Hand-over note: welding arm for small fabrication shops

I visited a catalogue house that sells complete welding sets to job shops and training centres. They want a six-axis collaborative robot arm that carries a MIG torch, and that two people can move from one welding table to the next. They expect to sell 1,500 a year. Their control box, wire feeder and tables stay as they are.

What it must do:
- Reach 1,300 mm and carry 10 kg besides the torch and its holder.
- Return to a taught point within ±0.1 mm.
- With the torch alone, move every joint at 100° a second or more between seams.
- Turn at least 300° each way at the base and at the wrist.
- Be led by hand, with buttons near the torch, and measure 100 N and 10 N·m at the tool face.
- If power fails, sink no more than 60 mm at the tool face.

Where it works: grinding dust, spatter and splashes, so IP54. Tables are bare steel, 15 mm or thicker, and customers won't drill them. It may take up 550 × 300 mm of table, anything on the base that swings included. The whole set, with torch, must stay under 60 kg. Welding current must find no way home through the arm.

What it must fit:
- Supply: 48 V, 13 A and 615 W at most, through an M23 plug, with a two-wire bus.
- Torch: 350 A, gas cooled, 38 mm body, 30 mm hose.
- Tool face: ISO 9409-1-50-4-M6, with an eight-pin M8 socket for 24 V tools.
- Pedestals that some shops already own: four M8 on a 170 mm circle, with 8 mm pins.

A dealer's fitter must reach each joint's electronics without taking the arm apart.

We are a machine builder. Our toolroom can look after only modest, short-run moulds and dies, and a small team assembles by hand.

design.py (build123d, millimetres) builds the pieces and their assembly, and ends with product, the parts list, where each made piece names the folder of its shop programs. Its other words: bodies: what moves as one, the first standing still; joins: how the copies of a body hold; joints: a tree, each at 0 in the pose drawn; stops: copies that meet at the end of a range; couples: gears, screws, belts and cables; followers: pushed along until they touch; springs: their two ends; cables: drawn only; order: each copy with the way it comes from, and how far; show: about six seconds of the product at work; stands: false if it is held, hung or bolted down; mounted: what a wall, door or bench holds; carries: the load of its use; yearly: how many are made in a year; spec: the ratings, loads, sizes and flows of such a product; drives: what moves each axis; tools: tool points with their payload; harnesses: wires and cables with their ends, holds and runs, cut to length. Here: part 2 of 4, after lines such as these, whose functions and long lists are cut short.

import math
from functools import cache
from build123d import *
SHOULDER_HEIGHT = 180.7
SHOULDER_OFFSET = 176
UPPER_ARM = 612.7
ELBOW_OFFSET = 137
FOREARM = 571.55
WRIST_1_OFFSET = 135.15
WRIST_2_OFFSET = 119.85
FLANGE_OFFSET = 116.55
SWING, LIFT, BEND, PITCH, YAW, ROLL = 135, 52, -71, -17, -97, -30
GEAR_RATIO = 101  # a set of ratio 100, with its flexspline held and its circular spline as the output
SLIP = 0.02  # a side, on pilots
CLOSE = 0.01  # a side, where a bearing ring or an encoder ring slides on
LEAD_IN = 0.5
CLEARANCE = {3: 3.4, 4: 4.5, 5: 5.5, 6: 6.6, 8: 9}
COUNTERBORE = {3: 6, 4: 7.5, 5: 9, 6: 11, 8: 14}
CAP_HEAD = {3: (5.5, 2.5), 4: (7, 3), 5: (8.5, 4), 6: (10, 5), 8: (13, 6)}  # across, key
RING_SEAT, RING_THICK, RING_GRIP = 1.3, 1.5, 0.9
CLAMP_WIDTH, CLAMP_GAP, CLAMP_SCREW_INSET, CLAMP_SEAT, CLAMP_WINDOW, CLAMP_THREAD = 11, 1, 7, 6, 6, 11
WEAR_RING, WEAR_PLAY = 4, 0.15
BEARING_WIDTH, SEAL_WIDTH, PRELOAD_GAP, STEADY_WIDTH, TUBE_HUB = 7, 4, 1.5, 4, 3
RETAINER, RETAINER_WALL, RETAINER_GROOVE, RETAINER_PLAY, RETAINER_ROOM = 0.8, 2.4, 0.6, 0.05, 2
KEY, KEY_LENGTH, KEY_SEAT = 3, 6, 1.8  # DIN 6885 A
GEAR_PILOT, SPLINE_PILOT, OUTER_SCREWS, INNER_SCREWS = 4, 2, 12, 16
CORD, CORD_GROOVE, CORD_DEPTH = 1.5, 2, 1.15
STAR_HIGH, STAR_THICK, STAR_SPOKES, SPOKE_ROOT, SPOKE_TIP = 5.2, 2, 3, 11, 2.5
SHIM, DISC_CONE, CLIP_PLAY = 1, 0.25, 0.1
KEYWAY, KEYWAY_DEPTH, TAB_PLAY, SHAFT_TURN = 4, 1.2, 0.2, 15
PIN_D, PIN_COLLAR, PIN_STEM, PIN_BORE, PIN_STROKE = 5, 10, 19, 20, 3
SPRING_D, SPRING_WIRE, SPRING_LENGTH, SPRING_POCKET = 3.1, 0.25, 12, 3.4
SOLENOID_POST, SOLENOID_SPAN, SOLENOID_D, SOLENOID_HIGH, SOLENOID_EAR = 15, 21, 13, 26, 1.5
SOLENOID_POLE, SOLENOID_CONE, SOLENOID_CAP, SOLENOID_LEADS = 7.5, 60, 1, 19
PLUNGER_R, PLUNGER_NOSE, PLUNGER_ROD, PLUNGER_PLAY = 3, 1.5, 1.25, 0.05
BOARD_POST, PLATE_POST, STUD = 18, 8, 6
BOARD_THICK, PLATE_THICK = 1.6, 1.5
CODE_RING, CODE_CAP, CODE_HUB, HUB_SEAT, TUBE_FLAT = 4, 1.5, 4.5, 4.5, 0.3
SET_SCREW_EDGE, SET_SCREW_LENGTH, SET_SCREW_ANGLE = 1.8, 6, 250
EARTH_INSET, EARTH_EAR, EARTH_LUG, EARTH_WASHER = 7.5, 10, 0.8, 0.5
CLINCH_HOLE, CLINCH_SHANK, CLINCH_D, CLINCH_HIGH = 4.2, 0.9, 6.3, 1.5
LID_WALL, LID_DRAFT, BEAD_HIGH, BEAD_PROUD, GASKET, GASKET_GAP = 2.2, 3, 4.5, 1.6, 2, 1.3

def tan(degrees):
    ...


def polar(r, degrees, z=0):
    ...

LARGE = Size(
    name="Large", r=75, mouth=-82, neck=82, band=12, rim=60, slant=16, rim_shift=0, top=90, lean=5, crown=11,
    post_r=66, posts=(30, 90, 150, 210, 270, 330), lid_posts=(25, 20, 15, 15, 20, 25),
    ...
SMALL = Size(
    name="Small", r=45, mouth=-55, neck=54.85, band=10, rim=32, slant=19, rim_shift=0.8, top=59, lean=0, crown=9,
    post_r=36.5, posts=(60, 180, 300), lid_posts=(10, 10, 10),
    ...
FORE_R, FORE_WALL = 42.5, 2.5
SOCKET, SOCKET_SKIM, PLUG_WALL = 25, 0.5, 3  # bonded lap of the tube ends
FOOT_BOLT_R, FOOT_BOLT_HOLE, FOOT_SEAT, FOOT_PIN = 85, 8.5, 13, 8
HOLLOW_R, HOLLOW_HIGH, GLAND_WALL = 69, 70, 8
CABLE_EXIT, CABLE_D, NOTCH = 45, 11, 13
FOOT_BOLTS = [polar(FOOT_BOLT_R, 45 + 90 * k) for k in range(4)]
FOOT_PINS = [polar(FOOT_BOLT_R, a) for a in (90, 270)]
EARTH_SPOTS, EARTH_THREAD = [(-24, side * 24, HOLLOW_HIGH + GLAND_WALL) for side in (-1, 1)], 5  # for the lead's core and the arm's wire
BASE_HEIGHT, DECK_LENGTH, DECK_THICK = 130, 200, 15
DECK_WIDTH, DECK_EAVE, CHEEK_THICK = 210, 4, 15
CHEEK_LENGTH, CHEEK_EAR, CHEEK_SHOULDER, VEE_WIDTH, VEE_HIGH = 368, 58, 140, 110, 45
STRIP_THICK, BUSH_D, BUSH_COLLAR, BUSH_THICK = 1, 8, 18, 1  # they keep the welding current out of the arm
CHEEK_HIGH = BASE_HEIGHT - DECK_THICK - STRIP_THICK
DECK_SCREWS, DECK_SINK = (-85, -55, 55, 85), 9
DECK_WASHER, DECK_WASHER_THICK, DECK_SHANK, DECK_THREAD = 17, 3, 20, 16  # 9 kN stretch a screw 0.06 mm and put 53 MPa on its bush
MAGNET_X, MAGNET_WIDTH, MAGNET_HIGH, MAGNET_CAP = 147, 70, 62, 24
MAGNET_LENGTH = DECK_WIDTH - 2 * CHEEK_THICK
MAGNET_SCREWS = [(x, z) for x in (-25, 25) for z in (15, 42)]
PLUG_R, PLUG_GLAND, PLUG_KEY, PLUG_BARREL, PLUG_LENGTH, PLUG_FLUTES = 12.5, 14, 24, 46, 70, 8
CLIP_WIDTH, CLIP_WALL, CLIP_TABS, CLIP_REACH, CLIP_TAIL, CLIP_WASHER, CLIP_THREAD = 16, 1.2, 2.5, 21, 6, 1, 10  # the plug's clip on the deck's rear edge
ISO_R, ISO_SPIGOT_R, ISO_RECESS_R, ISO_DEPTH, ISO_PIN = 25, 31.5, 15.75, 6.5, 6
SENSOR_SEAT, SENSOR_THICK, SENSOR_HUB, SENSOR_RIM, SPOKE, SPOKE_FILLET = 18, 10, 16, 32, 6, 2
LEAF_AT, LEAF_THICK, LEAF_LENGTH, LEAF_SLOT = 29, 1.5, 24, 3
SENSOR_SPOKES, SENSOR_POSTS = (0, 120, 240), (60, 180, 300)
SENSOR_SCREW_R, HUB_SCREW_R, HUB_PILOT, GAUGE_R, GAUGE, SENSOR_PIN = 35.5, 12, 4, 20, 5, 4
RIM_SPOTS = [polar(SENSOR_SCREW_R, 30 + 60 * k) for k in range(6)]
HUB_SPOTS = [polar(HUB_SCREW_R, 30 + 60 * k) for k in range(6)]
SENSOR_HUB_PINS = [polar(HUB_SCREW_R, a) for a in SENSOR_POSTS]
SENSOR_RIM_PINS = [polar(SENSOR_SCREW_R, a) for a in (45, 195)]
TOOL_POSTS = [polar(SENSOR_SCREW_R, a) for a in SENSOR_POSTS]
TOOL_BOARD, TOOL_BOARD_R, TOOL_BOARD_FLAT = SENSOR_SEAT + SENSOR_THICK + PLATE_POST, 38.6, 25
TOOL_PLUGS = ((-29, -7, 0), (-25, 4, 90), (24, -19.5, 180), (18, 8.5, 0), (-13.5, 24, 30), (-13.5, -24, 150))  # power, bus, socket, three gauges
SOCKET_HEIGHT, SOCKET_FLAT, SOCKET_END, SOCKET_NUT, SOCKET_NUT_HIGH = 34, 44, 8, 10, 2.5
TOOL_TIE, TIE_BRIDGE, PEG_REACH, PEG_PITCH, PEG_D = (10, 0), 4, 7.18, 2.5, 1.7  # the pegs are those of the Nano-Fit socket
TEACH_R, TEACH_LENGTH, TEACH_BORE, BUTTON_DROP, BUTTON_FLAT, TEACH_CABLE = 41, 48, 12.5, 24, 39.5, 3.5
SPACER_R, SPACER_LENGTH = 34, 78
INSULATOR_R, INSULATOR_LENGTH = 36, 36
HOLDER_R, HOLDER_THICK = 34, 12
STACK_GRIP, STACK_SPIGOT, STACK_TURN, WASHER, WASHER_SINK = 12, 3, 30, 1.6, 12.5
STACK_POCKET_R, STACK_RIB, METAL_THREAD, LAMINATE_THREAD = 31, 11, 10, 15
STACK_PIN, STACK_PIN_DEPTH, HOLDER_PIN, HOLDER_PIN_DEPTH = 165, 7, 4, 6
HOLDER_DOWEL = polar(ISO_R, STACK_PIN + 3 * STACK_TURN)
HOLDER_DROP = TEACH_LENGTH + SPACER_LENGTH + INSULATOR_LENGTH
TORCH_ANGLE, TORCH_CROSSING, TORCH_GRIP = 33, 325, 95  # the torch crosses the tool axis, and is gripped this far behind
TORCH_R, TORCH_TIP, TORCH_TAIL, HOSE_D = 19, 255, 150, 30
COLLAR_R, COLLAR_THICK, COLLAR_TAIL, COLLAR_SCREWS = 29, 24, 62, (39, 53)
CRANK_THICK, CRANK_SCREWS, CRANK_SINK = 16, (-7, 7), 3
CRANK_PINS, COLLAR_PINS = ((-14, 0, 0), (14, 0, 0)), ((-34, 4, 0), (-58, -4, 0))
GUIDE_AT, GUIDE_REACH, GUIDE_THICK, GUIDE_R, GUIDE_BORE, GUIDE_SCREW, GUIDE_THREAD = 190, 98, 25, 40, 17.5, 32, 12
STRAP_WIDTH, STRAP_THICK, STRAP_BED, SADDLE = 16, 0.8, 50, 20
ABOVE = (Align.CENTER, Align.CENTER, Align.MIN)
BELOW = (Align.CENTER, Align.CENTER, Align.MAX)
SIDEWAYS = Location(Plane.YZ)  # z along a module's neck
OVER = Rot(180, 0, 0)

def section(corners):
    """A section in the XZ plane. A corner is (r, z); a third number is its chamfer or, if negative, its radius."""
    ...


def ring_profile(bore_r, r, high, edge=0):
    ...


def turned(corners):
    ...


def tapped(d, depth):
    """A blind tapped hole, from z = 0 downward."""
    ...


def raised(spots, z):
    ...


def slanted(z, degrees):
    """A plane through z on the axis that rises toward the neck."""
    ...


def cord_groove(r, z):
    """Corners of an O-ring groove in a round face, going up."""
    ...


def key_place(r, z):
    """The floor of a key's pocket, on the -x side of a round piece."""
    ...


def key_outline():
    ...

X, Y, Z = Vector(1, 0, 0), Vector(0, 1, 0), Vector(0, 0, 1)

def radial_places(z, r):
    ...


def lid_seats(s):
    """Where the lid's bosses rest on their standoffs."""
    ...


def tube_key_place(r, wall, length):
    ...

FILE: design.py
def tool_flange_profile():
    seal, floor = (ISO_DEPTH + SENSOR_SEAT) / 2, ISO_SPIGOT_R + 0.3 - CORD_DEPTH
    return [(0, ISO_DEPTH), (ISO_RECESS_R, ISO_DEPTH), (ISO_RECESS_R, 0, LEAD_IN), (ISO_SPIGOT_R, 0, LEAD_IN), (ISO_SPIGOT_R, seal - 1), (floor, seal - 1), (floor, seal + 1),
            (ISO_SPIGOT_R, seal + 1), (ISO_SPIGOT_R, SENSOR_SEAT - 1, LEAD_IN), (SENSOR_HUB, SENSOR_SEAT - 1), (SENSOR_HUB, SENSOR_SEAT),
            (HUB_PILOT - SLIP, SENSOR_SEAT), (HUB_PILOT - SLIP, SENSOR_SEAT + 3, LEAD_IN), (0, SENSOR_SEAT + 3)]


def iso_spots(turn=0):
    return [polar(ISO_R, 45 + turn + 90 * k) for k in range(4)]


@cache
def make_tool_flange():
    with BuildPart() as flange:
        revolve(section(tool_flange_profile()), Axis.Z)
        # ISO 9409-1-50-4-M6
        with Locations(*iso_spots()):
            add(tapped(6, 10), rotation=(180, 0, 0), mode=Mode.SUBTRACT)
        with Locations((ISO_R, 0)):
            Hole(ISO_PIN / 2, 7)
        with Locations(*raised(HUB_SPOTS, SENSOR_SEAT)):
            add(tapped(4, 7.2), mode=Mode.SUBTRACT)
        with Locations(*raised(SENSOR_HUB_PINS, SENSOR_SEAT)):
            Hole(SENSOR_PIN / 2, 6)
    return flange.part


def sensor_profile():
    return [*ring_profile(HUB_PILOT, SMALL.pilot - SLIP, SENSOR_THICK, LEAD_IN)[:3], (HUB_PILOT, SENSOR_THICK)]


def sensor_windows():
    with BuildSketch() as windows:
        Circle(SENSOR_RIM)
        Circle(SENSOR_HUB, mode=Mode.SUBTRACT)
        with PolarLocations(SENSOR_RIM / 2 + 2, len(SENSOR_SPOKES)):
            Rectangle(SENSOR_RIM, SPOKE, mode=Mode.SUBTRACT)
        with PolarLocations(LEAF_AT + SPOKE / 2, len(SENSOR_SPOKES)):
            Rectangle(SPOKE, SENSOR_RIM, mode=Mode.SUBTRACT)
        fillet(windows.vertices(), SPOKE_FILLET)
    return windows.sketch


def leaf_slots():
    """The middles of the slots behind the leaves; x runs along each."""
    return [Rot(0, 0, angle) * Pos(LEAF_AT + LEAF_THICK + LEAF_SLOT / 2, 0) * Rot(0, 0, 90) for angle in SENSOR_SPOKES]


@cache
def make_sensor_flexure():
    """Three spokes carry the tool flange. Each ends on a thin leaf, so it bends as a cantilever, and most under its gauge at the hub:
    45 microstrain for 100 N along the tool, 40 across it, 290 for a tilt of 10 N m."""
    with BuildPart() as flexure:
        revolve(section(sensor_profile()), Axis.Z)
        extrude(sensor_windows(), SENSOR_THICK, mode=Mode.SUBTRACT)
        with BuildSketch(), Locations(*leaf_slots()):
            SlotOverall(LEAF_LENGTH, LEAF_SLOT)
        extrude(amount=SENSOR_THICK, mode=Mode.SUBTRACT)
        with Locations(*RIM_SPOTS):
            Hole(CLEARANCE[3] / 2)
        with Locations(*HUB_SPOTS):
            Hole(CLEARANCE[4] / 2)
        with Locations(*SENSOR_HUB_PINS, *SENSOR_RIM_PINS):
            Hole(SENSOR_PIN / 2 + SLIP)
        with Locations(*TOOL_POSTS):
            Hole(3 / 2)
    return flexure.part


@cache
def make_tool_board():
    with BuildPart() as board:
        with BuildSketch():
            Circle(TOOL_BOARD_R)
            with Locations((TOOL_BOARD_FLAT + 10, 0)):
                RectangleRounded(20, 26, 2, mode=Mode.SUBTRACT)
            with PolarLocations(GAUGE_R, len(SENSOR_SPOKES)):
                Circle(2, mode=Mode.SUBTRACT)
            # Bridge to which the wires are tied
            with Locations(TOOL_TIE), GridLocations(0, TIE_BRIDGE + 2, 1, 2):
                SlotOverall(5, 2, mode=Mode.SUBTRACT)
            with Locations(Pos(TOOL_PLUGS[0][:2]) * Pos(PEG_REACH, 0)), GridLocations(0, PEG_PITCH, 1, 2):
                Circle(PEG_D / 2, mode=Mode.SUBTRACT)
            with Locations(*TOOL_POSTS):
                Circle(1.6, mode=Mode.SUBTRACT)
        extrude(amount=BOARD_THICK)
    return board.part


# ---- Torch kit. The teach ring fits ISO 9409-1-50-4-M6; each further disc is turned by STACK_TURN, centred by its spigot and clocked by a dowel
def stack_profile(outside, length, bore):
    spigot = ISO_RECESS_R - SLIP
    return [(bore, -STACK_GRIP), (ISO_RECESS_R, -STACK_GRIP), (ISO_RECESS_R, -length, LEAD_IN), *outside, (spigot, 0), (spigot, STACK_SPIGOT, LEAD_IN), (bore, STACK_SPIGOT)]


def teach_ring_profile():
    return stack_profile([(TEACH_R - 6, -TEACH_LENGTH, 1), (TEACH_R - 6, 8 - TEACH_LENGTH), (TEACH_R, 8 - TEACH_LENGTH, 2), (TEACH_R, 0, 2)], TEACH_LENGTH, TEACH_BORE)


def spacer_profile():
    return stack_profile([(SPACER_R, -SPACER_LENGTH, 2), (SPACER_R, 0, 1)], SPACER_LENGTH, TEACH_BORE)


def insulator_profile():
    return stack_profile([(INSULATOR_R, -INSULATOR_LENGTH, 3), (INSULATOR_R, 0, 3)], INSULATOR_LENGTH, 0)


def stack_pockets():
    """Three pockets between the ribs that carry the threads; the fourth quarter holds the dowel."""
    with BuildSketch() as pockets:
        Circle(STACK_POCKET_R)
        with PolarLocations(0, 2, 0, 180):
            Rectangle(3 * STACK_POCKET_R, STACK_RIB, mode=Mode.SUBTRACT)
        Rectangle(STACK_POCKET_R, STACK_POCKET_R, align=(Align.MAX, Align.MIN), mode=Mode.SUBTRACT)
        fillet(pockets.vertices(), 6.5)
    return Rot(0, 0, 45 + STACK_TURN) * pockets.sketch


def stack_disc(profile, length, pin=STACK_PIN, laminate=False):
    """pin: the direction of the dowel that comes from above."""
    with BuildPart() as disc:
        revolve(section(profile), Axis.Z)
        with Locations(*iso_spots()):
            Hole(CLEARANCE[6] / 2)
        if laminate:
            with Locations(*raised(iso_spots(), WASHER - STACK_GRIP)):
                Cylinder(WASHER_SINK / 2, length, align=BELOW, mode=Mode.SUBTRACT)
        else:
            extrude(Pos(0, 0, -STACK_GRIP) * stack_pockets(), -length, mode=Mode.SUBTRACT)
            with Locations(raised(iso_spots(), -STACK_GRIP)[2]):
                Cylinder(WASHER_SINK / 2, length, align=BELOW, mode=Mode.SUBTRACT)
        with Locations(*raised(iso_spots(STACK_TURN), -length)):
            add(tapped(6, LAMINATE_THREAD if laminate else METAL_THREAD), rotation=(180, 0, 0), mode=Mode.SUBTRACT)
        with Locations(polar(ISO_R, pin)):
            Hole(ISO_PIN / 2 + SLIP, STACK_PIN_DEPTH)
        with Locations(polar(ISO_R, STACK_PIN + STACK_TURN, -length)):
            Hole(ISO_PIN / 2, STACK_PIN_DEPTH)
    return disc.part


def teach_places():
    """The cable gland, then the two buttons."""
    return [Rot(0, 0, angle) * Pos(BUTTON_FLAT, 0, -BUTTON_DROP) * SIDEWAYS for angle in (0, 90, 270)]


@cache
def make_teach_ring():
    with BuildPart() as ring:
        add(stack_disc(teach_ring_profile(), TEACH_LENGTH, pin=0))
        with Locations(*teach_places()):
            Cylinder(9, 3, align=ABOVE, mode=Mode.SUBTRACT)
            Cylinder(6, 12, align=BELOW, mode=Mode.SUBTRACT)  # M12 x 1
            Cylinder(5.5, BUTTON_FLAT - 8, align=BELOW, mode=Mode.SUBTRACT)
    return ring.part


@cache
def make_spacer():
    return stack_disc(spacer_profile(), SPACER_LENGTH)


@cache
def make_insulator():
    return stack_disc(insulator_profile(), INSULATOR_LENGTH, laminate=True)


def holder_profile():
    spigot = ISO_RECESS_R - SLIP
    return [(0, -HOLDER_THICK), (HOLDER_R, -HOLDER_THICK, 1), (HOLDER_R, 0, 1), (spigot, 0), (spigot, STACK_SPIGOT, LEAD_IN), (0, STACK_SPIGOT)]


@cache
def make_holder_plate():
    with BuildPart() as plate:
        revolve(section(holder_profile()), Axis.Z)
        with Locations(*iso_spots()):
            Hole(CLEARANCE[6] / 2)
        with Locations(*[(x, 0, STACK_SPIGOT) for x in CRANK_SCREWS]):
            CounterBoreHole(CLEARANCE[6] / 2, COUNTERBORE[6] / 2, CRANK_SINK)
        with Locations(HOLDER_DOWEL):
            Hole(ISO_PIN / 2 + SLIP, STACK_PIN_DEPTH)
        with Locations(*raised(CRANK_PINS, -HOLDER_THICK)):
            Hole(HOLDER_PIN / 2, HOLDER_PIN_DEPTH)
    return plate.part


# Seen from the crank's top face: z runs up the torch toward the hose, from the upper face of the collar
TORCH_PLACE = Pos(0, 0, HOLDER_DROP + HOLDER_THICK - TORCH_CROSSING) * Rot(0, TORCH_ANGLE, 0) * Pos(0, 0, TORCH_GRIP)


def crank_outline():
    near, far = (TORCH_PLACE * Pos(-x, 0, 0) for x in (COLLAR_R + 1, COLLAR_TAIL))
    flat = lambda place: (place.position.X, place.position.Z)
    return [(-18, 0), (-18, -14, -8), (*flat(far * Pos(0, 0, 12)), -6), flat(far), flat(near), (*flat(near * Pos(0, 0, 30)), -15), (18, -6, -6), (18, 0)]


def crank_pin_places():
    return [*[Pos(at) for at in CRANK_PINS], *[TORCH_PLACE * Pos(at) * OVER for at in COLLAR_PINS]]


@cache
def make_torch_crank():
    with BuildPart() as crank:
        extrude(section(crank_outline()), CRANK_THICK / 2, both=True)
        with Locations(*[(x, 0) for x in CRANK_SCREWS], *[TORCH_PLACE * Pos(-x, 0, 0) * OVER for x in COLLAR_SCREWS]):
            add(tapped(6, 10), mode=Mode.SUBTRACT)
        with Locations(*crank_pin_places()):
            Cylinder(HOLDER_PIN / 2 + SLIP, HOLDER_PIN_DEPTH, align=BELOW, mode=Mode.SUBTRACT)
    return crank.part


def collar_outline():
    with BuildSketch() as outline:
        Circle(COLLAR_R)
        with Locations((-COLLAR_TAIL, 0)):
            Rectangle(COLLAR_TAIL + COLLAR_R + 10, 24, align=(Align.MIN, Align.CENTER))
        fillet(outline.vertices(), 5.5)
    return outline.sketch


PINCH = Pos(COLLAR_R + 1, -12, -COLLAR_THICK / 2) * Rot(90, 0, 0)


@cache
def make_torch_collar():
    with BuildPart() as collar:
        extrude(collar_outline(), -COLLAR_THICK)
        Hole(TORCH_R)
        Box(2 * COLLAR_R, 2, 2 * COLLAR_THICK, align=(Align.MIN, Align.CENTER, Align.CENTER), mode=Mode.SUBTRACT)
        with Locations(*[Pos(-x, 0, -COLLAR_THICK) * OVER for x in COLLAR_SCREWS]):
            CounterBoreHole(CLEARANCE[6] / 2, COUNTERBORE[6] / 2, COLLAR_THICK - STACK_GRIP)
        with Locations(*COLLAR_PINS):
            Hole(HOLDER_PIN / 2, HOLDER_PIN_DEPTH)
        with Locations(PINCH):
            CounterBoreHole(CLEARANCE[6] / 2, COUNTERBORE[6] / 2, 3, 12)
            Hole(6 / 2, 30)
    return collar.part


# ---- Hose guide; the forearm's axis is z, and the hose runs through the eye at x = GUIDE_REACH
def guide_outline():
    with BuildSketch() as outline:
        with Locations((GUIDE_REACH, 0)):
            Circle(GUIDE_R)
        Rectangle(GUIDE_REACH, 2 * SADDLE, align=(Align.MIN, Align.CENTER))
        fillet(outline.vertices().filter_by_position(Axis.X, FORE_R, GUIDE_REACH - 1), 8)
        split(bisect_by=Plane.YZ.offset(GUIDE_REACH), keep=Keep.BOTTOM)
        Circle(FORE_R, mode=Mode.SUBTRACT)
        with Locations((GUIDE_REACH, 0)):
            Circle(GUIDE_BORE, mode=Mode.SUBTRACT)
    return outline.sketch


def guide_screws(x):
    return [Pos(GUIDE_REACH + x, side * GUIDE_SCREW, 0) * SIDEWAYS for side in (1, -1)]


def strap_slot():
    with BuildSketch(Plane.XZ) as slot:
        with Locations((STRAP_BED + 4, 0)):
            SlotCenterToCenter(STRAP_WIDTH, 8, rotation=90)
    return slot.sketch


@cache
def make_hose_guide():
    with BuildPart() as guide:
        extrude(guide_outline(), GUIDE_THICK / 2, both=True)
        extrude(strap_slot(), GUIDE_R, both=True, mode=Mode.SUBTRACT)
        with Locations(*guide_screws(0)):
            add(tapped(5, GUIDE_THREAD), mode=Mode.SUBTRACT)
    return guide.part


def guide_cap_outline():
    with BuildSketch() as outline:
        with Locations((GUIDE_REACH, 0)):
            Circle(GUIDE_BORE + CLAMP_SEAT)
            Rectangle(2 * CLAMP_SEAT, 2 * GUIDE_R)
        fillet(outline.vertices().filter_by_position(Axis.Y, 1 - GUIDE_R, GUIDE_R - 1), 6.5)
        with Locations((GUIDE_REACH, 0)):
            Circle(GUIDE_BORE, mode=Mode.SUBTRACT)
        split(bisect_by=Plane.YZ.offset(GUIDE_REACH), keep=Keep.TOP)
    return outline.sketch


@cache
def make_guide_cap():
    with BuildPart() as cap:
        extrude(guide_cap_outline(), GUIDE_THICK / 2, both=True)
        with Locations(*guide_screws(CLAMP_SEAT)):
            Hole(CLEARANCE[5] / 2, CLAMP_SEAT)
    return cap.part


# ---- Portable base
DECK_SPOTS = [(x, side * (DECK_WIDTH - CHEEK_THICK) / 2, 0) for x in DECK_SCREWS for side in (1, -1)]
DECK_HOLE, DECK_COUNTERBORE = BUSH_D + 0.5, BUSH_COLLAR + 1
DECK_BOLTS, DECK_PINS = ([tuple(Vector(spot).rotate(Axis.Z, CABLE_EXIT)) for spot in spots] for spots in (FOOT_BOLTS, FOOT_PINS))
DECK_CLIP = Location(Plane((sum(DECK_SCREWS[:2]) / 2, DECK_WIDTH / 2 + DECK_EAVE, -DECK_THICK / 2), x_dir=-X, z_dir=Y))


@cache
def make_base_deck():
    with BuildPart() as deck:
        with BuildSketch():
            RectangleRounded(DECK_LENGTH, DECK_WIDTH + 2 * DECK_EAVE, 3)
        extrude(amount=-DECK_THICK)
        with Locations(*DECK_SPOTS):
            CounterBoreHole(DECK_HOLE / 2, DECK_COUNTERBORE / 2, DECK_SINK)
        with Locations(*DECK_BOLTS):
            Hole(8 / 2)
        with Locations(*DECK_PINS):
            Hole(FOOT_PIN / 2, 10)
        with Locations(DECK_CLIP):
            add(tapped(5, CLIP_THREAD), mode=Mode.SUBTRACT)
    return deck.part


@cache
def make_base_strip():
    with BuildPart() as strip:
        with BuildSketch():
            RectangleRounded(DECK_LENGTH, CHEEK_THICK, 3)
            with Locations(*[(x, 0) for x in DECK_SCREWS]):
                Circle(CLEARANCE[6] / 2, mode=Mode.SUBTRACT)
        extrude(amount=STRIP_THICK)
    return strip.part


def cheek_outline(stock=0):
    right = [(VEE_WIDTH / 2, 1, -4), (CHEEK_LENGTH / 2, 1, -4), (CHEEK_LENGTH / 2, CHEEK_EAR, -6), (CHEEK_SHOULDER, CHEEK_EAR + 8, -12), (DECK_LENGTH / 2, CHEEK_HIGH)]
    right += [(DECK_LENGTH / 2, CHEEK_HIGH + stock)] * bool(stock)
    return [(0, VEE_HIGH, -12), *right, *[(-c[0], *c[1:]) for c in right[::-1]]]


CHEEK_HOLES = [(side * MAGNET_X + x, z) for side in (1, -1) for x, z in MAGNET_SCREWS]


@cache
def make_base_cheek():
    with BuildPart() as cheek:
        extrude(section(cheek_outline()), CHEEK_THICK / 2, both=True)
        with Locations(Plane.XZ), Locations(*CHEEK_HOLES):
            Hole(CLEARANCE[8] / 2)
        with Locations(*[(x, 0, CHEEK_HIGH) for x in DECK_SCREWS]):
            Hole(CLEARANCE[6] / 2, DECK_SHANK)
            add(tapped(6, DECK_SHANK + DECK_THREAD), mode=Mode.SUBTRACT)
    return cheek.part


# ---- Bought parts. Standard parts have their catalogue sizes; gears, crossed roller bearings, motors, encoder rings, disc springs and gauges are made to order
def screw(d, length, head, key):
    """head: its corners from the shank outward and up."""
    top = head[-1][1]
    with BuildPart() as body:
        revolve(section([(0, -length), (d / 2, -length, 0.12 * d), *head, (0, top)]), Axis.Z)
        with BuildSketch(Plane.XY.offset(top)):
            RegularPolygon(key / 2, 6, major_radius=False)
        extrude(amount=-0.6 * key, mode=Mode.SUBTRACT)
    return body.part


@cache
def make_cap_screw(d, length):
    across, key = CAP_HEAD[d]
    return screw(d, length, [(d / 2, 0), (across / 2, 0), (across / 2, d, d / 10)], key)


@cache
def make_button_screw(d, length):
    r, key = {3: (2.85, 2), 8: (7, 5)}[d]
    return screw(d, length, [(d / 2, 0), (r, 0), (r, 0.08 * d), (0.85 * r, 0.28 * d), (0.48 * r, 0.55 * d)], key)


@cache
def make_lug_screw():
    r, top = CAP_HEAD[3][0] / 2, EARTH_WASHER + 2.4
    return screw(3, STUD - EARTH_WASHER, [(1.5, 0), (3, 0), (3, EARTH_WASHER), (r, EARTH_WASHER), (r, top, -1)], CAP_HEAD[3][1])


@cache
def make_clinch_nut():
    return turned([(1.5, -CLINCH_SHANK), (CLINCH_HOLE / 2, -CLINCH_SHANK), (CLINCH_HOLE / 2, 0), (CLINCH_D / 2, 0), (CLINCH_D / 2, CLINCH_HIGH), (1.5, CLINCH_HIGH)])


@cache
def make_set_screw():
    return screw(2, SET_SCREW_LENGTH, [(1, 0)], 0.9)


@cache
def make_radial_screw():
    return screw(4, 10, [(2, -2.25), (4.15, -0.1), (4.15, 0)], 2.8)


@cache
def make_dowel(d, length):
    return turned([(0, 0), (d / 2, 0, d / 10), (d / 2, length, d / 10), (0, length)])


def standoff_thread(length):
    return min(STUD + 1, length - 2.5)


@cache
def make_standoff(length):
    with BuildPart() as post:
        with BuildSketch():
            RegularPolygon(2.5, 6, major_radius=False)
        extrude(amount=length)
        Cylinder(1.5, STUD, align=BELOW)
        with Locations((0, 0, length)):
            Hole(1.5, standoff_thread(length))
    return post.part


@cache
def make_ring(bore_r, r, high, edge=0):
    return turned(ring_profile(bore_r, r, high, edge))


@cache
def make_deck_bush():
    low = DECK_SINK - DECK_THICK + 0.5
    return turned([(3.1, low), (BUSH_D / 2, low), (BUSH_D / 2, 0), (BUSH_COLLAR / 2, 0), (BUSH_COLLAR / 2, BUSH_THICK), (3.1, BUSH_THICK)])


@cache
def make_key():
    with BuildPart() as key:
        extrude(key_outline(), KEY)
    return key.part


def code_ring(corners, screw_z):
    """An encoder ring slides on its seat until its gap is right; a set screw then holds it."""
    with BuildPart() as ring:
        revolve(section(corners), Axis.Z)
        with Locations(Pos(0, 0, screw_z) * Rot(-90, 0, 0)):
            Cylinder(2 / 2, LARGE.r, align=ABOVE, mode=Mode.SUBTRACT)
    return ring.part


@cache
def make_motor_ring(s):
    corners, eye = ring_profile(s.shaft_r, s.code_r[0], CODE_RING + s.cap, 0.3), s.tube_r + 1
    return code_ring([*corners[:3], (eye, CODE_RING + s.cap), (eye, CODE_RING), (s.shaft_r, CODE_RING)] if s.cap else corners, SET_SCREW_EDGE)


@cache
def make_output_ring(s):
    return code_ring(ring_profile(s.tube_r, s.code_r[1], CODE_HUB, 0.3), CODE_HUB - SET_SCREW_EDGE)


def retainer(bore_r):
    with BuildPart() as ring:
        revolve(section(ring_profile(bore_r, bore_r + RETAINER_WALL, RETAINER)), Axis.Z, 355)
    return ring.part


@cache
def make_bearing_retainer(s):
    return retainer(s.bearing_r + RETAINER_GROOVE - RETAINER_WALL)


@cache
def make_cam_retainer(s):
    return retainer(s.seat_r - RETAINER_GROOVE)


@cache
def make_disc_spring(s):
    """At its fitted height, on the level part of its curve: 0.2 mm more or less changes the force by under a fifth."""
    across, bore, thick, _, _ = s.discs
    return turned([(bore / 2, DISC_CONE), (across / 2, 0), (across / 2, thick), (bore / 2, DISC_CONE + thick)])


def seam_cord(s):
    return 2 * s.gear_r - 4.5


def flange_cord(s):
    return 2 * s.pitch_r - 0.5


@cache
def make_o_ring(bore):
    with BuildPart() as ring:
        Torus((bore + CORD) / 2, CORD / 2)
    return ring.part


def raceway(r, z, half):
    return [(r, z - half), (r + half, z), (r, z + half)]


@cache
def make_bearing_inner(bore_r, r, width):
    land = bore_r + 0.32 * (r - bore_r)
    corners = ring_profile(bore_r, land, width, 0.2)
    return turned([*corners[:2], *raceway(land, width / 2, 0.29 * (r - bore_r)), *corners[2:]])


@cache
def make_bearing_outer(bore_r, r, width):
    land = bore_r + 0.36 * (r - bore_r)
    return turned([*ring_profile(land, r, width, 0.3), *raceway(land, width / 2, 0.25 * (r - bore_r) + 0.03)[::-1]])


@cache
def make_roller_inner(s):
    recess = [(s.pitch_r + 1, s.spline_top + SPLINE_PILOT + 0.5), (s.pitch_r + 2, s.spline_top + SPLINE_PILOT + 0.5), (s.pitch_r + 2, s.spline_top, 0.3)]
    with BuildPart() as ring:
        revolve(section([*recess, (s.spline_r, s.spline_top, 0.3), *raceway(s.spline_r, s.race_top - s.race_width / 2, s.race_width / 6),
                         (s.spline_r, s.race_top - 0.5), (s.pitch_r + 1, s.race_top - 0.5)]), Axis.Z)
        with Locations(*raised(s.inner_spots, s.spline_top)):
            Hole(s.screw / 2, 10)
    return ring.part


@cache
def make_roller_outer(s):
    r = s.spline_r + 0.03
    with BuildPart() as ring:
        revolve(section([(r, s.race_low), (s.gear_r - SLIP, s.race_low, 0.3), (s.gear_r - SLIP, s.race_top, LEAD_IN), (r, s.race_top),
                         *raceway(r, s.race_top - s.race_width / 2, s.race_width / 6)[::-1]]), Axis.Z)
        with Locations(*raised(s.outer_spots, s.race_top)):
            Hole(CLEARANCE[s.screw] / 2)
    return ring.part


@cache
def make_flexspline(s):
    bore, hub, low = s.pitch_r - 0.8, s.brim_r, s.cam_low - 0.5
    with BuildPart() as hat:
        revolve(section([(bore, low), (s.pitch_r, low), (s.pitch_r, s.spline_top), (bore + 0.5, s.spline_top + 1), (bore + 0.5, s.brim_top - 0.5), (hub, s.brim_top - 0.5),
                         (hub, s.race_top), (s.gear_r - SLIP, s.race_top), (s.gear_r - SLIP, s.brim_top, 0.3), (bore, s.brim_top, 0.3)]), Axis.Z)
        with Locations(*raised(s.outer_spots, s.brim_top)):
            Hole(CLEARANCE[s.screw] / 2)
    return hat.part


@cache
def make_circular_spline(s):
    """Its ground spigot centres it, and with it the output flange, in the output bearing."""
    teeth, pilot, top = s.gear_face + GEAR_PILOT + 0.3, s.pitch_r + 2 - CLOSE / 2, s.spline_top + SPLINE_PILOT
    spigot = [(pilot, s.spline_top), (pilot, top, 0.3), (s.pitch_r + 0.7, top), (s.pitch_r + 0.7, s.spline_top)]
    with BuildPart() as ring:
        revolve(section([(s.pitch_r + 1, s.gear_face, LEAD_IN), (s.spline_r, s.gear_face, 0.3), (s.spline_r, s.spline_top, 0.3), *spigot, (s.pitch_r + 0.05, s.spline_top, 0.3),
                         (s.pitch_r + 0.05, teeth), (s.pitch_r + 1, teeth)]), Axis.Z)
        with Locations(*raised(s.inner_spots, s.spline_top)):
            Hole(CLEARANCE[s.screw] / 2)
    return ring.part


@cache
def make_wave_generator(s):
    # Drawn round; its long axis is 1 % over the flexspline's bore, so it goes in from the toothed end only
    rim, hub, recess = s.pitch_r - 0.85, s.seat_r + 3, s.seat_r + 2.8
    with BuildPart() as cam:
        revolve(section([(s.seat_r, s.cam_seat), (recess, s.cam_seat), (recess, s.cam_low), (rim, s.cam_low, LEAD_IN), (rim, s.spline_top, LEAD_IN), (0.8 * rim, s.spline_top),
                         (0.8 * rim, s.spline_top - 2), (hub, s.spline_top - 2), (hub, s.cam_top), (s.seat_r, s.cam_top, 0.3)]), Axis.Z)
        with Locations((0, 0, s.cam_low)):
            Box(s.seat_r + KEY - KEY_SEAT + 0.2, KEY + SLIP, s.cam_top - s.cam_low, align=(Align.MAX, Align.CENTER, Align.MIN), mode=Mode.SUBTRACT)
    return cam.part


@cache
def make_stator(s):
    """Eighteen slots, with a coil round each tooth."""
    with BuildPart() as stator:
        revolve(section(ring_profile(s.gap_r + 0.4, s.stator_r, s.stack, 0.3)), Axis.Z)
        with BuildSketch(Plane.XY.offset(-s.coil)):
            with PolarLocations(0, 18):
                Polygon(*[(r, side * r * tan(8)) for r, side in ((s.gap_r + 1.5, -1), (s.stator_r - 2.5, -1), (s.stator_r - 2.5, 1), (s.gap_r + 1.5, 1))], align=None)
        extrude(amount=s.stack + 2 * s.coil)
    return stator.part


@cache
def make_rotor(s):
    """Sixteen magnets on a steel sleeve."""
    with BuildPart() as rotor:
        revolve(section(ring_profile(s.seat_r, s.gap_r - 0.3, s.stack + 2, LEAD_IN)), Axis.Z)
        with PolarLocations(s.gap_r, 16):
            Box(5, 1, s.stack + 2, align=ABOVE, mode=Mode.SUBTRACT)
    return rotor.part


@cache
def make_shaft_seal(bore_r, r):
    return turned([(bore_r + 0.6, 0), (r, 0, 0.3), (r, SEAL_WIDTH), (r - 1, SEAL_WIDTH), (r - 1, 1), (bore_r + 1.3, 1), (bore_r + 0.8, 3.5), (bore_r, 3.5), (bore_r, 2.8)])


@cache
def make_wave_spring(bore_r, r, high, wire=0.4, waves=3):
    """One turn of waved flat wire with a gap, at its fitted height."""
    cuts = []
    for k in range(12 * waves):
        middle = high / 2 + (high + 0.2 - wire) / 2 * math.sin(math.radians(30 * k))
        cuts.append(Wire.make_polygon([polar(a, 30 * k / waves, middle + b * wire / 2) for a, b in ((bore_r, -1), (r, -1), (r, 1), (bore_r, 1))]))
    return Solid.make_loft(cuts)


@cache
def make_circlip(s):
    with BuildPart() as clip:
        with BuildSketch():
            Circle(s.shaft_r + 2.2)
            with Locations((s.shaft_r + 1.6, 0)):
                Rectangle(4.6, 10)
            Circle(s.shaft_r - s.groove, mode=Mode.SUBTRACT)
            Rectangle(s.r, 2, align=(Align.MIN, Align.CENTER), mode=Mode.SUBTRACT)
            with Locations((s.shaft_r + 1.8, 3), (s.shaft_r + 1.8, -3)):
                Circle(1, mode=Mode.SUBTRACT)
        extrude(amount=s.clip)
    return clip.part


def plunger_head(play=0, stroke=0):
    """Corners of the plunger above its rod, or of the room it moves in. The cone gives it its force at the start of the stroke."""
    shoulder, top = SOLENOID_POLE + (PLUNGER_R - PLUNGER_NOSE) / tan(SOLENOID_CONE / 2), SOLENOID_HIGH - SOLENOID_CAP - PIN_STROKE + stroke
    return [(PLUNGER_ROD + play, SOLENOID_POLE), (PLUNGER_NOSE + play, SOLENOID_POLE), (PLUNGER_R + play, shoulder), (PLUNGER_R + play, top), (0, top)]


@cache
def make_solenoid():
    with BuildPart() as solenoid:
        Cylinder(SOLENOID_D / 2, SOLENOID_HIGH, align=ABOVE)
        with BuildSketch():
            SlotCenterToCenter(SOLENOID_SPAN, 6, rotation=90)
            with Locations((0, SOLENOID_SPAN / 2), (0, -SOLENOID_SPAN / 2)):
                Circle(1.6, mode=Mode.SUBTRACT)
        extrude(amount=SOLENOID_EAR)
        revolve(section([(0, 0), (PLUNGER_ROD + PLUNGER_PLAY, 0), *plunger_head(PLUNGER_PLAY, PIN_STROKE)]), Axis.Z, mode=Mode.SUBTRACT)
    return solenoid.part


@cache
def make_plunger():
    """Its rod only pushes on the brake pin, so the two need not be in line."""
    return turned([(0, -PIN_STROKE), (PLUNGER_ROD, -PIN_STROKE, -0.6), *plunger_head()])


@cache
def make_block(length, width, high):
    with BuildPart() as block:
        Box(length, width, high, align=ABOVE)
    return block.part

@cache
def make_grommet(s):
    bore, waist, rim = s.bundle / 2, s.grommet / 2, s.grommet / 2 + 1
    return turned([(bore, -1.5, 0.5), (rim, -1.5, 0.8), (rim, 0), (waist, 0), (waist, PLATE_THICK), (rim, PLATE_THICK), (rim, PLATE_THICK + 1.5, 0.8), (bore, PLATE_THICK + 1.5, 0.5)])


@cache
def make_gland(thread, key, cable):
    with BuildPart() as gland:
        revolve(section([(cable / 2, -6), (thread / 2, -6), (thread / 2, 0.95 * key, -2), (cable / 2, 0.95 * key)]), Axis.Z)
        for z, high in ((0, 3), (0.3 * key, 0.4 * key)):
            with BuildSketch(Plane.XY.offset(z)):
                RegularPolygon(key / 2, 6, major_radius=False)
                Circle(cable / 2, mode=Mode.SUBTRACT)
            extrude(amount=high)
    return gland.part


@cache
def make_base_connector():
    """Gland nut, barrel and fluted coupling nut."""
    nut, neck = PLUG_R + 1, PLUG_KEY / 2 - 1
    with BuildPart() as plug:
        revolve(section([(0, 0), (neck, 0, 2), (neck, PLUG_GLAND), (PLUG_R, PLUG_GLAND, LEAD_IN), (PLUG_R, PLUG_BARREL), (nut, PLUG_BARREL, LEAD_IN), (nut, PLUG_LENGTH, 1),
                         (10.5, PLUG_LENGTH), (10.5, PLUG_LENGTH - 12), (0, PLUG_LENGTH - 12)]), Axis.Z)
        with BuildSketch(Plane.XY.offset(4)):
            RegularPolygon(PLUG_KEY / 2, 6, major_radius=False)
        extrude(amount=PLUG_GLAND - 5)
        with Locations((0, 0, PLUG_BARREL + 3)), PolarLocations(nut + 2, PLUG_FLUTES):
            Cylinder(3, PLUG_LENGTH - PLUG_BARREL - 7, align=ABOVE, mode=Mode.SUBTRACT)
    return plug.part


@cache
def make_plug_clip():
    """A band round the plug's barrel, which its screw draws shut."""
    with BuildPart() as clip:
        with BuildSketch(Plane.YZ):
            with Locations((-CLIP_TAIL, 0)):
                Rectangle(CLIP_REACH + CLIP_TAIL, CLIP_TABS, align=Align.MIN)
            with Locations((CLIP_REACH, PLUG_R + CLIP_WALL)):
                Circle(PLUG_R + CLIP_WALL)
                Circle(PLUG_R, mode=Mode.SUBTRACT)
            with Locations((-CLIP_TAIL, CLIP_WALL)):
                Rectangle(CLIP_REACH + CLIP_TAIL, CLIP_TABS - 2 * CLIP_WALL, align=Align.MIN, mode=Mode.SUBTRACT)
        extrude(amount=CLIP_WIDTH / 2, both=True)
        Hole(CLEARANCE[5] / 2)
    return clip.part


@cache
def make_tool_socket():
    """M8 x 1 all along, to IEC 61076-2-104. It is turned until its key points along -y, to the flange, and its nut then locks it."""
    with BuildPart() as socket:
        revolve(section([(0, -SOCKET_END), (4, -SOCKET_END, 0.3), (4, SOCKET_END, 0.3), (2.9, SOCKET_END), (2.9, 3), (0, 3)]), Axis.Z)
        with Locations((0, -2.8, 3)):
            Box(1, 1, SOCKET_END - 3.5, align=ABOVE)
    return socket.part


@cache
def make_socket_nut():
    with BuildPart() as nut:
        with BuildSketch():
            RegularPolygon(SOCKET_NUT / 2, 6, major_radius=False)
            Circle(4, mode=Mode.SUBTRACT)
        extrude(amount=SOCKET_NUT_HIGH)
    return nut.part


@cache
def make_tool_plug():
    """An angled plug; its cable leaves along -y."""
    with BuildPart() as plug:
        revolve(section([(4, 3), (5, 3, 0.3), (5, 16, -2), (0, 16), (0, SOCKET_END), (4, SOCKET_END)]), Axis.Z)
        with Locations(Pos(0, 0, 12) * Rot(90, 0, 0)):
            Cone(3.6, 3, 18, align=ABOVE)
    return plug.part


@cache
def make_button():
    return turned([(0, -16), (5, -16), (5, -10), (6, -10), (6, 0), (7, 0), (7, 1.5, 0.5), (4.5, 1.5), (4.5, 2.5, 0.5), (0, 2.5)])


TORCH_NECK, TORCH_NOZZLE = -COLLAR_THICK - 22, -TORCH_TIP + 72
GUARD_START, GUARD_PITCH, GUARD_RIBS, NUT_FLUTES, NUT_HIGH = 86, 8, 8, 10, 14


@cache
def make_torch_body():
    with BuildPart() as body:
        revolve(section([(0, TORCH_NECK), (TORCH_R - 2, TORCH_NECK, 2), (TORCH_R - 2, TORCH_NECK + NUT_HIGH), (TORCH_R, TORCH_NECK + NUT_HIGH, 1), (TORCH_R, 0), (TORCH_R + 3, 0, 0.5),
                         (TORCH_R + 3, 45, -20), (HOSE_D / 2 + 2, 75, -20), (HOSE_D / 2 + 1, TORCH_TAIL), (0, TORCH_TAIL)]), Axis.Z)
        # Flutes of the neck's nut, and the ribs of the kink guard
        with Locations((0, 0, TORCH_NECK)), PolarLocations(TORCH_R - 0.5, NUT_FLUTES):
            Cylinder(3, NUT_HIGH - 1, align=ABOVE, mode=Mode.SUBTRACT)
        with Locations(*[(0, 0, GUARD_START + k * GUARD_PITCH) for k in range(GUARD_RIBS)]):
            add(make_ring(HOSE_D / 2 - 1, HOSE_D / 2 + 3, 3, 0.8))
    return body.part


@cache
def make_torch_neck():
    """Neck, diffuser and contact tip, bored for the wire."""
    return turned([(0.6, -TORCH_TIP), (3, -TORCH_TIP, 1.5), (4, 26 - TORCH_TIP), (6, 26 - TORCH_TIP), (6, TORCH_NOZZLE - 20), (9, TORCH_NOZZLE - 20), (9, TORCH_NECK), (0.6, TORCH_NECK)])


@cache
def make_torch_nozzle():
    grip = [corner for k in (4, 3, 2) for corner in cord_groove(12, TORCH_NOZZLE - 4 * k)]
    return turned([(7.5, 2 - TORCH_TIP), (9, 2 - TORCH_TIP), (12, 24 - TORCH_TIP), *grip, (12, TORCH_NOZZLE, 1), (9, TORCH_NOZZLE), (9, 24 - TORCH_TIP)])


@cache
def make_strap():
    with BuildPart() as strap:
        with BuildSketch() as inside:
            Circle(FORE_R)
            touch = math.degrees(math.atan2(SADDLE, STRAP_BED) + math.acos(FORE_R / math.hypot(SADDLE, STRAP_BED)))
            Polygon(polar(FORE_R, -touch), (STRAP_BED, -SADDLE), (STRAP_BED, SADDLE), polar(FORE_R, touch), align=None)
            loop = inside.sketch
            offset(amount=STRAP_THICK)
            add(loop, mode=Mode.SUBTRACT)
        extrude(amount=STRAP_WIDTH / 2, both=True)
        with Locations(Pos(0, FORE_R + 5.3, 0) * SIDEWAYS):
            Cylinder(5, 24)
    return strap.part


MAGNET_TOP = MAGNET_HIGH + MAGNET_CAP


@cache
def make_magnet():
    with BuildPart() as magnet:
        Box(MAGNET_WIDTH, MAGNET_LENGTH, MAGNET_HIGH, align=ABOVE)
        chamfer(magnet.edges().filter_by(Axis.Y), 2)
        Box(20, MAGNET_LENGTH, 6, mode=Mode.SUBTRACT)
        with Locations(*[Plane.XZ.offset(side * MAGNET_LENGTH / 2) for side in (1, -1)]), Locations(*MAGNET_SCREWS):
            Hole(8 / 2, 16)
    return magnet.part


@cache
def make_magnet_cap():
    half = MAGNET_WIDTH / 2 - 2
    with BuildPart() as cap:
        extrude(section([(-half, MAGNET_HIGH), (half, MAGNET_HIGH), (half, MAGNET_TOP - 12, -3), (10, MAGNET_TOP, -6), (-half, MAGNET_TOP, -3)]), MAGNET_LENGTH / 2 - 4, both=True)
        revolve(section([(0, MAGNET_HIGH + 4), (9.05, MAGNET_HIGH + 4), (9.05, MAGNET_HIGH + 9.1), (6.05, MAGNET_HIGH + 9.1), (6.05, MAGNET_TOP), (0, MAGNET_TOP)]), Axis.Z, mode=Mode.SUBTRACT)
    return cap.part


@cache
def make_magnet_lever():
    with BuildPart() as lever:
        revolve(section([(0, MAGNET_HIGH + 4), (9, MAGNET_HIGH + 4), (9, MAGNET_HIGH + 9), (6, MAGNET_HIGH + 9), (6, MAGNET_TOP + 20), (10, MAGNET_TOP + 20),
                         (10, MAGNET_TOP + 38, -3), (0, MAGNET_TOP + 38)]), Axis.Z)
        with Locations(Pos(0, 0, MAGNET_TOP + 28) * Rot(90, 0, 0)):
            Cone(5, 7, 90, align=ABOVE)
    return lever.part


# ---- The chain of axes: each module's housing, and its output turned by the joint's angle
DECK = Pos(0, 0, BASE_HEIGHT)
FOOT = DECK * Rot(0, 0, CABLE_EXIT)
NEXT_WRIST = Location(Plane((0, 0, 0), x_dir=Z, z_dir=X))
OUT_1 = FOOT * Pos(0, 0, SHOULDER_HEIGHT)
AXIS_1 = OUT_1 * Rot(0, 0, SWING - CABLE_EXIT)
OUT_2 = AXIS_1 * Pos(SHOULDER_OFFSET, 0, 0) * SIDEWAYS
AXIS_2 = OUT_2 * Rot(0, 0, LIFT)
AXIS_3 = AXIS_2 * Pos(UPPER_ARM, 0, 0) * Rot(0, 0, 180)
OUT_3 = AXIS_3 * Rot(0, 0, 180 + BEND)
ELBOW = OUT_3 * Pos(0, 0, -ELBOW_OFFSET)
AXIS_4 = ELBOW * Pos(FOREARM, 0, 0) * Rot(0, 180, 0)
OUT_4 = AXIS_4 * Rot(0, 0, PITCH)
AXIS_5 = OUT_4 * Pos(0, 0, -WRIST_1_OFFSET) * NEXT_WRIST
OUT_5 = AXIS_5 * Rot(0, 0, YAW)
AXIS_6 = OUT_5 * Pos(0, 0, -WRIST_2_OFFSET) * NEXT_WRIST
OUT_6 = AXIS_6 * Rot(0, 0, ROLL)
TOOL = OUT_6 * Pos(0, 0, -FLANGE_OFFSET)
UPPER, FORE = AXIS_2 * SIDEWAYS, ELBOW * SIDEWAYS
CRANK = TOOL * Pos(0, 0, -HOLDER_DROP - HOLDER_THICK)
TORCH = CRANK * TORCH_PLACE
GUIDE = FORE * Pos(0, 0, GUIDE_AT)
TOOL_SOCKET = TOOL * Pos(SOCKET_FLAT, 0, SOCKET_HEIGHT) * SIDEWAYS
BASE_GLAND = FOOT * Pos(0, 0, HOLLOW_HIGH) * OVER
BASE_PLUG = DECK * DECK_CLIP * Pos(CLIP_WIDTH / 2 + 1 - PLUG_BARREL, CLIP_REACH, PLUG_R + CLIP_WALL) * SIDEWAYS

LINKS = ("base", "shoulder", "upper arm", "forearm", "wrist 1 link", "wrist 2 link", "tool")
places, bodies, joins = {}, {link: [] for link in LINKS}, []
joints, couples, drives, stops, springs, followers = [], [], [], [], [], []


def spot(frame, x=0, y=0, z=0):
    return [round(v, 4) for v in (frame * Pos(x, y, z)).position]


def way(frame, x=0, y=0, z=0):
    return [round(v, 7) for v in (frame * Pos(x, y, z)).position - frame.position]


def copy(name, body, at):
    """Enters one more copy of a piece and gives its name."""
    places.setdefault(name, []).append(at)
    bodies.setdefault(body, []).append(f"{name}-{len(places[name])}")
    return bodies[body][-1]


def copies(name, body, frame, spots, turn=Location()):
    return [copy(name, body, frame * (at if isinstance(at, Location) else Pos(at)) * turn) for at in spots]


def put(what, direction=None, travel=0, **more):
    step = {"put": what if isinstance(what, list) else [what], **more}
    return {**step, "from": direction, "travel": travel} if direction else step


def fit(group, direction):
    return [group, put("@" + group["group"], direction, 40)]


def height(z):
    return Pos(0, 0, z)


class Joint:
    """One joint module in its place: its copies, its axes and the steps that build it."""

    def __init__(self, name, s, frame, output, link, output_link, housing):
        self.name, self.size, self.frame, self.output, self.link, self.output_link = name, s, frame, output, link, output_link
        self.rotor_body, self.pin_body = f"{name} rotor", f"{name} brake pin"
        self.up, self.down, self.far = way(frame, z=1), way(frame, z=-1), s.top - s.mouth
        self.housing, self.shaft_frame, self.tube_frame = copy(housing, link, frame), frame * Rot(0, 0, SHAFT_TURN), frame * Rot(0, 0, SET_SCREW_ANGLE - 90)
        self.build = {"group": name, "steps": [put(self.housing), *self.motor(), *self.gear(), *self.brake(), *self.electronics()]}

    def fixed(self, piece, z=0):
        return copy(f"{self.size.name} {piece}", self.link, self.frame * height(z))

    def spinning(self, piece, z=0):
        return copy(f"{self.size.name} {piece}", self.rotor_body, self.shaft_frame * height(z))

    def driven(self, piece, z=0):
        return copy(f"{self.size.name} {piece}", self.output_link, self.output * height(z))

    def motor(self):
        """The rear bearing locates the shaft. Each bearing is pressed by the one ring that is tight; the other slides."""
        s, up, down, far = self.size, self.up, self.down, self.far
        self.stator, lock = self.fixed("stator", s.stack_low), self.fixed("bearing retainer", s.rear_bearing - RETAINER)
        rear = [self.fixed("bearing outer ring", s.rear_bearing), self.spinning("bearing inner ring", s.rear_bearing)]
        self.front = [self.driven("bearing outer ring", s.front_bearing), self.spinning("bearing inner ring", s.front_bearing)]
        steady = [self.spinning("steady bearing outer ring", s.steady), self.driven("steady bearing inner ring", s.steady)]
        self.shaft, self.rotor, self.cam = self.spinning("motor shaft"), self.spinning("rotor", s.stack_low - 1), self.spinning("wave generator")
        key = copy("Parallel key", self.rotor_body, self.shaft_frame * key_place(s.seat_r - KEY_SEAT, s.cam_key))
        plate, cord = self.fixed("seal plate"), self.fixed("plate O-ring", s.brim_top + CORD_DEPTH / 2)
        seal = copy(f"{s.name} rear seal", self.link, self.frame * height(s.rear_seal) * OVER)
        joins.extend([[self.stator, self.housing, "glue"], [self.rotor, self.shaft, "glue"], [seal, plate, "press"], *[[ring, self.shaft, "press"] for ring in (rear[1], self.front[1], steady[0])]])
        return [put(rear, down, far), put(lock, down, far), put(self.stator, down, far),
                {"group": f"{self.name} shaft", "steps": [put(self.shaft), put(self.rotor, up, far), put(steady, up, 20)]}, put(f"@{self.name} shaft", down, far),
                {"group": f"{self.name} seal plate", "steps": [put(plate), put(seal, up, 10), put(cord, down, 10)]}, put(f"@{self.name} seal plate", down, far),
                put(key, path=[way(self.shaft_frame, x=-6), way(self.frame, z=-far)])]

    def gear(self):
        """The circular spline goes over the flexspline while that is still round. The greased wave generator follows from the toothed end, turned slowly so that the teeth mesh evenly on both sides."""
        s, up, down, far = self.size, self.up, self.down, self.far
        self.flexspline, self.spline = self.fixed("flexspline"), self.driven("circular spline")
        rollers = [self.fixed("output bearing outer ring"), self.driven("output bearing inner ring")]
        outer_screws = copies(f"{s.name} gear screw", self.link, self.frame, raised(s.outer_spots, s.race_low), OVER)
        inner_screws = copies(f"{s.name} gear screw", self.output_link, self.output, raised(s.inner_spots, s.inner_seat), OVER)
        self.flange, self.tube = self.driven("output flange"), copy(f"{s.name} cable tube", self.output_link, self.tube_frame)
        seal, preload = self.driven("front seal", s.front_seal), self.driven("preload spring", s.front_bearing - PRELOAD_GAP)
        cords = [self.driven("seam O-ring", s.mouth + WEAR_RING / 2), self.driven("flange O-ring", s.gear_face + GEAR_PILOT / 2)]
        wear, lock = self.fixed("wear ring", s.mouth), self.spinning("cam retainer", s.cam_seat - RETAINER)
        joins.extend([[self.tube, self.flange, "press"], [seal, self.flange, "press"], [wear, self.housing, "press"]])
        flange = [put(self.flange), put(self.tube, down, far), *[put(piece, up, far) for piece in (seal, preload, *cords)],
                  *dowels(s, self.flange, self.output_link, self.output * height(s.face))]
        return [*[put(piece, down, far) for piece in (self.flexspline, rollers, outer_screws, self.spline, self.cam, lock, self.front, wear)],
                {"group": f"{self.name} output", "steps": flange}, put(f"@{self.name} output", down, far), put(inner_screws, down, 50)]

    def brake(self):
        s, up, at, star, release = self.size, self.up, self.frame * self.size.brake, f"{self.name} brake star", f"{self.name} solenoid"
        spacers, discs = [], s.disc_heights
        if self.name == "base joint":  # It lifts nothing. With one spring it slips at 143 to 214 N m, before the magnets do
            spacers, discs = discs[:1], discs[-1:]
        spring, pin = copy("Brake spring", self.link, at * height(-PIN_BORE)), copy("Brake pin", self.pin_body, at)
        clutch = [self.spinning("bearing spacer", s.spacer), self.spinning("brake plate", s.star - SHIM), copy(f"{s.name} brake star", star, self.frame * height(s.star)),
                  self.spinning("brake plate", s.top_plate), *[self.spinning("brake spacer", z) for z in spacers],
                  *[self.spinning("brake disc spring", z) for z in discs], self.spinning("circlip", s.clip_seat)]
        posts = copies(f"Standoff {SOLENOID_POST}", self.link, self.frame, s.solenoid_posts)
        self.solenoid, plunger = copy("Brake solenoid", self.link, at * height(SOLENOID_POST)), copy("Solenoid plunger", f"{self.name} plunger", at * height(SOLENOID_POST))
        screws = copies("Solenoid screw", self.link, self.frame, s.solenoid_posts, height(SOLENOID_POST + SOLENOID_EAR))
        # As drawn the solenoid holds the pin down; without power the spring lifts it into the star with 0.6 to 0.4 N.
        # The coil gets the full 12 V for 0.1 s and is then held at about 1.5 W. Even at 100 C it pushes with 1.1 N at the start of its stroke, and holds with over 2 N.
        slide = {"type": "slide", "on": self.link, "axis": up, "range": [0, PIN_STROKE]}
        self.brake_joints = [{"name": release, "moves": f"{self.name} plunger", "at": spot(at, z=SOLENOID_POST + 5), "holds_by": [plunger, self.solenoid], **slide},
                             {"name": f"{self.name} brake", "moves": self.pin_body, "at": spot(at), **slide}]
        followers.append({"joint": f"{self.name} brake", "between": [pin, plunger], "toward": 1})
        stops.extend({"joint": release, "at": end, "between": [plunger, self.solenoid]} for end in (0, PIN_STROKE))
        springs.append({"copy": spring, "from": [self.link, spot(at, z=-PIN_BORE)], "to": [self.pin_body, spot(at, z=SPRING_LENGTH - PIN_BORE)]})
        # The star turns with the shaft, between two keyed plates, until the pin stops it. The faces run oiled, with a friction of 0.10 to 0.15.
        # At 0.10 the three sizes slip at 430, 195 and 41 N m, at least 1.5 times what weight and payload ask; at 0.15 still under the gears' momentary 841, 369 and 143 N m.
        self.slip_joint = {"name": f"{self.name} slip clutch", "type": "hinge", "on": self.rotor_body, "moves": star, "at": spot(self.frame, z=s.star + STAR_THICK / 2), "axis": up,
                           "holds_by": [clutch[3], clutch[2]]}
        return [put(piece, up, 80) for piece in (*clutch, spring, pin, posts, [self.solenoid, plunger], screws)]

    def set_ring(self, piece, body, hub, floor, high):
        """Steps that fit an encoder ring. Its set screw bears on a flat at the radius floor."""
        screw = copy("Encoder set screw", body, hub * Pos(0, floor + SET_SCREW_LENGTH, high) * Rot(-90, 0, 0))
        return [put(copy(f"{self.size.name} {piece}", body, hub), self.up, 80), put(screw, way(hub, y=1), self.size.code_r[piece.startswith("output")] - floor + 1)]

    def electronics(self):
        """The motor's ring is set from a gauge laid on the standoffs, the output's on a feeler over its reader."""
        s, up, frame, link = self.size, self.up, self.frame, self.link
        motor_ring = self.set_ring("motor encoder ring", self.rotor_body, self.shaft_frame * height(s.motor_ring) * Rot(0, 0, 90), s.shaft_r - KEYWAY_DEPTH, SET_SCREW_EDGE)
        output_ring = self.set_ring("output encoder ring", self.output_link, self.tube_frame * height(s.output_ring), s.tube_r - TUBE_FLAT, CODE_HUB - SET_SCREW_EDGE)
        self.board, self.plate, self.grommet = self.fixed("drive board", s.board), self.fixed("wire plate", s.wire_plate), self.fixed("grommet", s.wire_plate)
        readers = copies("Encoder reader", link, frame, [Pos(*s.readers[0], s.board) * OVER, Pos(*s.readers[1], s.board + BOARD_THICK)])
        low = copies(f"Standoff {BOARD_POST}", link, frame, raised(s.post_spots, s.deck))
        self.posts = copies(f"Standoff {PLATE_POST}", link, frame, raised(s.post_spots, s.board + BOARD_THICK))
        high = [copy(f"Standoff {length}", link, frame * Pos(at)) for at, length in zip(raised(s.post_spots, s.wire_plate + PLATE_THICK), s.lid_posts)]
        nuts = copies("Clinch nut", link, frame * height(s.wire_plate), s.earths, OVER)
        joins.extend([*[[reader, self.board, "solder"] for reader in readers], *[[nut, self.plate, "press"] for nut in nuts]])
        return [{"group": f"{self.name} board", "steps": [put(self.board), put(readers[0], self.down, 10), put(readers[1], up, 10)]},
                put(low, up, 80), *motor_ring, put(f"@{self.name} board", up, 80), *output_ring,
                {"group": f"{self.name} wire plate", "steps": [put(self.plate), put(nuts, self.down, 10)]},
                *[put(piece, up, 80) for piece in (self.posts, f"@{self.name} wire plate", high, self.grommet)]]

    def lugs(self):
        return [self.frame * height(self.size.wire_plate + PLATE_THICK) * at for at in self.size.earths]

    def turn(self, on, moves, angle, limit, rated, peak, speed):
        """Enters the axis. angle: where it stands, from the middle of its travel."""
        axis = {"type": "hinge", "at": spot(self.frame, z=self.size.race_top - self.size.race_width / 2), "axis": self.up}
        joints.extend([{"name": self.name, "on": on, "moves": moves, "range": [-limit - angle, limit - angle], **axis},
                       {"name": f"{self.name} motor", "on": self.link, "moves": self.rotor_body, **axis}, *self.brake_joints, self.slip_joint])
        couples.append({"follows": f"{self.name} motor", "drive": self.name, "ratio": GEAR_RATIO if on == self.link else -GEAR_RATIO, "between": [self.cam, self.spline], "unit": True})
        drives.append({"joint": self.name, "by": [self.stator, self.rotor], "rated": rated, "peak": peak, "speed": speed, "brake": True})

    def close(self):
        s = self.size
        lid, gasket = self.fixed("lid"), copy(f"{s.name} lid gasket", self.link, self.frame * Location(slanted(s.rim, s.slant)) * Pos(s.rim_shift, 0))
        screws = copies("Lid screw", self.link, self.frame, lid_seats(s), height(LID_WALL))
        joins.append([gasket, lid, "glue"])  # by its self-adhesive back
        return [put([copy("Lug screw", self.link, at * height(EARTH_LUG)) for at in self.lugs()], self.up, 80),
                {"group": f"{self.name} lid", "steps": [put(lid), put(gasket, self.down, 20)]}, put(f"@{self.name} lid", self.up, 80), put(screws, self.up, 80)]


def dowels(s, piece, link, face):
    if not s.clamped:
        return []
    pins = copies("Joint dowel", link, face, raised(s.dowel_spots, -4.5))
    joins.extend([pin, piece, "press"] for pin in pins)
    return [put(pins, way(face, z=-1), 15)]


def connect(s, link, face, lips):
    """Fastens a spigot, which comes from above face, in its port, and covers the seam."""
    ring = put(copy(f"{s.name} flat ring", link, face), in_place="opened")  # a closed ring, stretched over the link beforehand and slid onto the seam
    if not s.clamped:
        spots = [face * at for at in radial_places(0, s.r - RING_SEAT)]
        return [*[put(copy("Wrist screw", link, at), way(at, z=1), 14) for at in spots], ring]
    sides = [face * Rot(0, 0, 90), face * Rot(0, 0, 270)]
    halves = [copy(f"{s.name} clamp half", link, side) for side in sides]
    joins.extend([half, piece, "clamp"] for half in halves for piece in lips)
    screw = Pos(s.r - CLAMP_SCREW_INSET, CLAMP_SEAT, 0) * Rot(-90, 0, 0)
    return [*[put(half, way(side, y=1), s.r + 5) for half, side in zip(halves, sides)],
            *[put(copy("Clamp screw", link, side * screw), way(side, y=1), 50) for side in sides], ring]


def arm_tube(name, link, frame, start, end, r, wall, lengths, sizes):
    """A tube with its two keyed and bonded ends."""
    faces = frame * height(start), frame * height(end) * OVER
    tube, ends = copy(f"{name} tube", link, frame * height(start + lengths[0])), [copy(f"{name} {kind}", link, face) for kind, face in zip(("flare", "collar"), faces)]
    steps = [put(tube)]
    for s, piece, face, length in zip(sizes, ends, faces, lengths):
        joins.append([piece, tube, "glue"])
        key, group = copy("Parallel key", link, face * tube_key_place(r, wall, length)), f"{name} {s.name.lower()} end"
        steps += [{"group": group, "steps": [put(piece), put(key, way(face, x=1), 10), *dowels(s, piece, link, face)]}, put("@" + group, way(face, z=-1), SOCKET + 5)]
    return {"group": f"{name} tube", "steps": steps}, faces, ends


def wired_foot():
    """The base lead is threaded, clamped in its gland and earthed on the bench, while the foot is open from below. The washers' teeth cut through the anodising."""
    pieces = (copies("Earth washer", "base", FOOT, EARTH_SPOTS), copy("Base connector", "base", BASE_PLUG), copies("Earth screw", "base", FOOT, EARTH_SPOTS, height(EARTH_WASHER + EARTH_LUG)))
    return {"group": "foot", "steps": [put(copy("Foot", "base", FOOT)), put(copy("Base gland", "base", BASE_GLAND), [0, 0, -1], 90), *[put(piece, [0, 0, 1], 40) for piece in pieces]]}


def plug_holder():
    """The plug's shell is earthed. A clip on the insulated deck holds it, and the plug that mates with it, 130 mm over the work and clear of magnets and cheeks."""
    clip = copy("Plug clip", "base", DECK * DECK_CLIP)
    joins.append([clip, "Base connector-1", "clamp"])
    return [put(clip, in_place="opened"), *[put(copy(name, "base", DECK * DECK_CLIP * height(CLIP_TABS + z)), [0, 1, 0], 20) for name, z in (("Clip washer", 0), ("Clip screw", CLIP_WASHER))]]
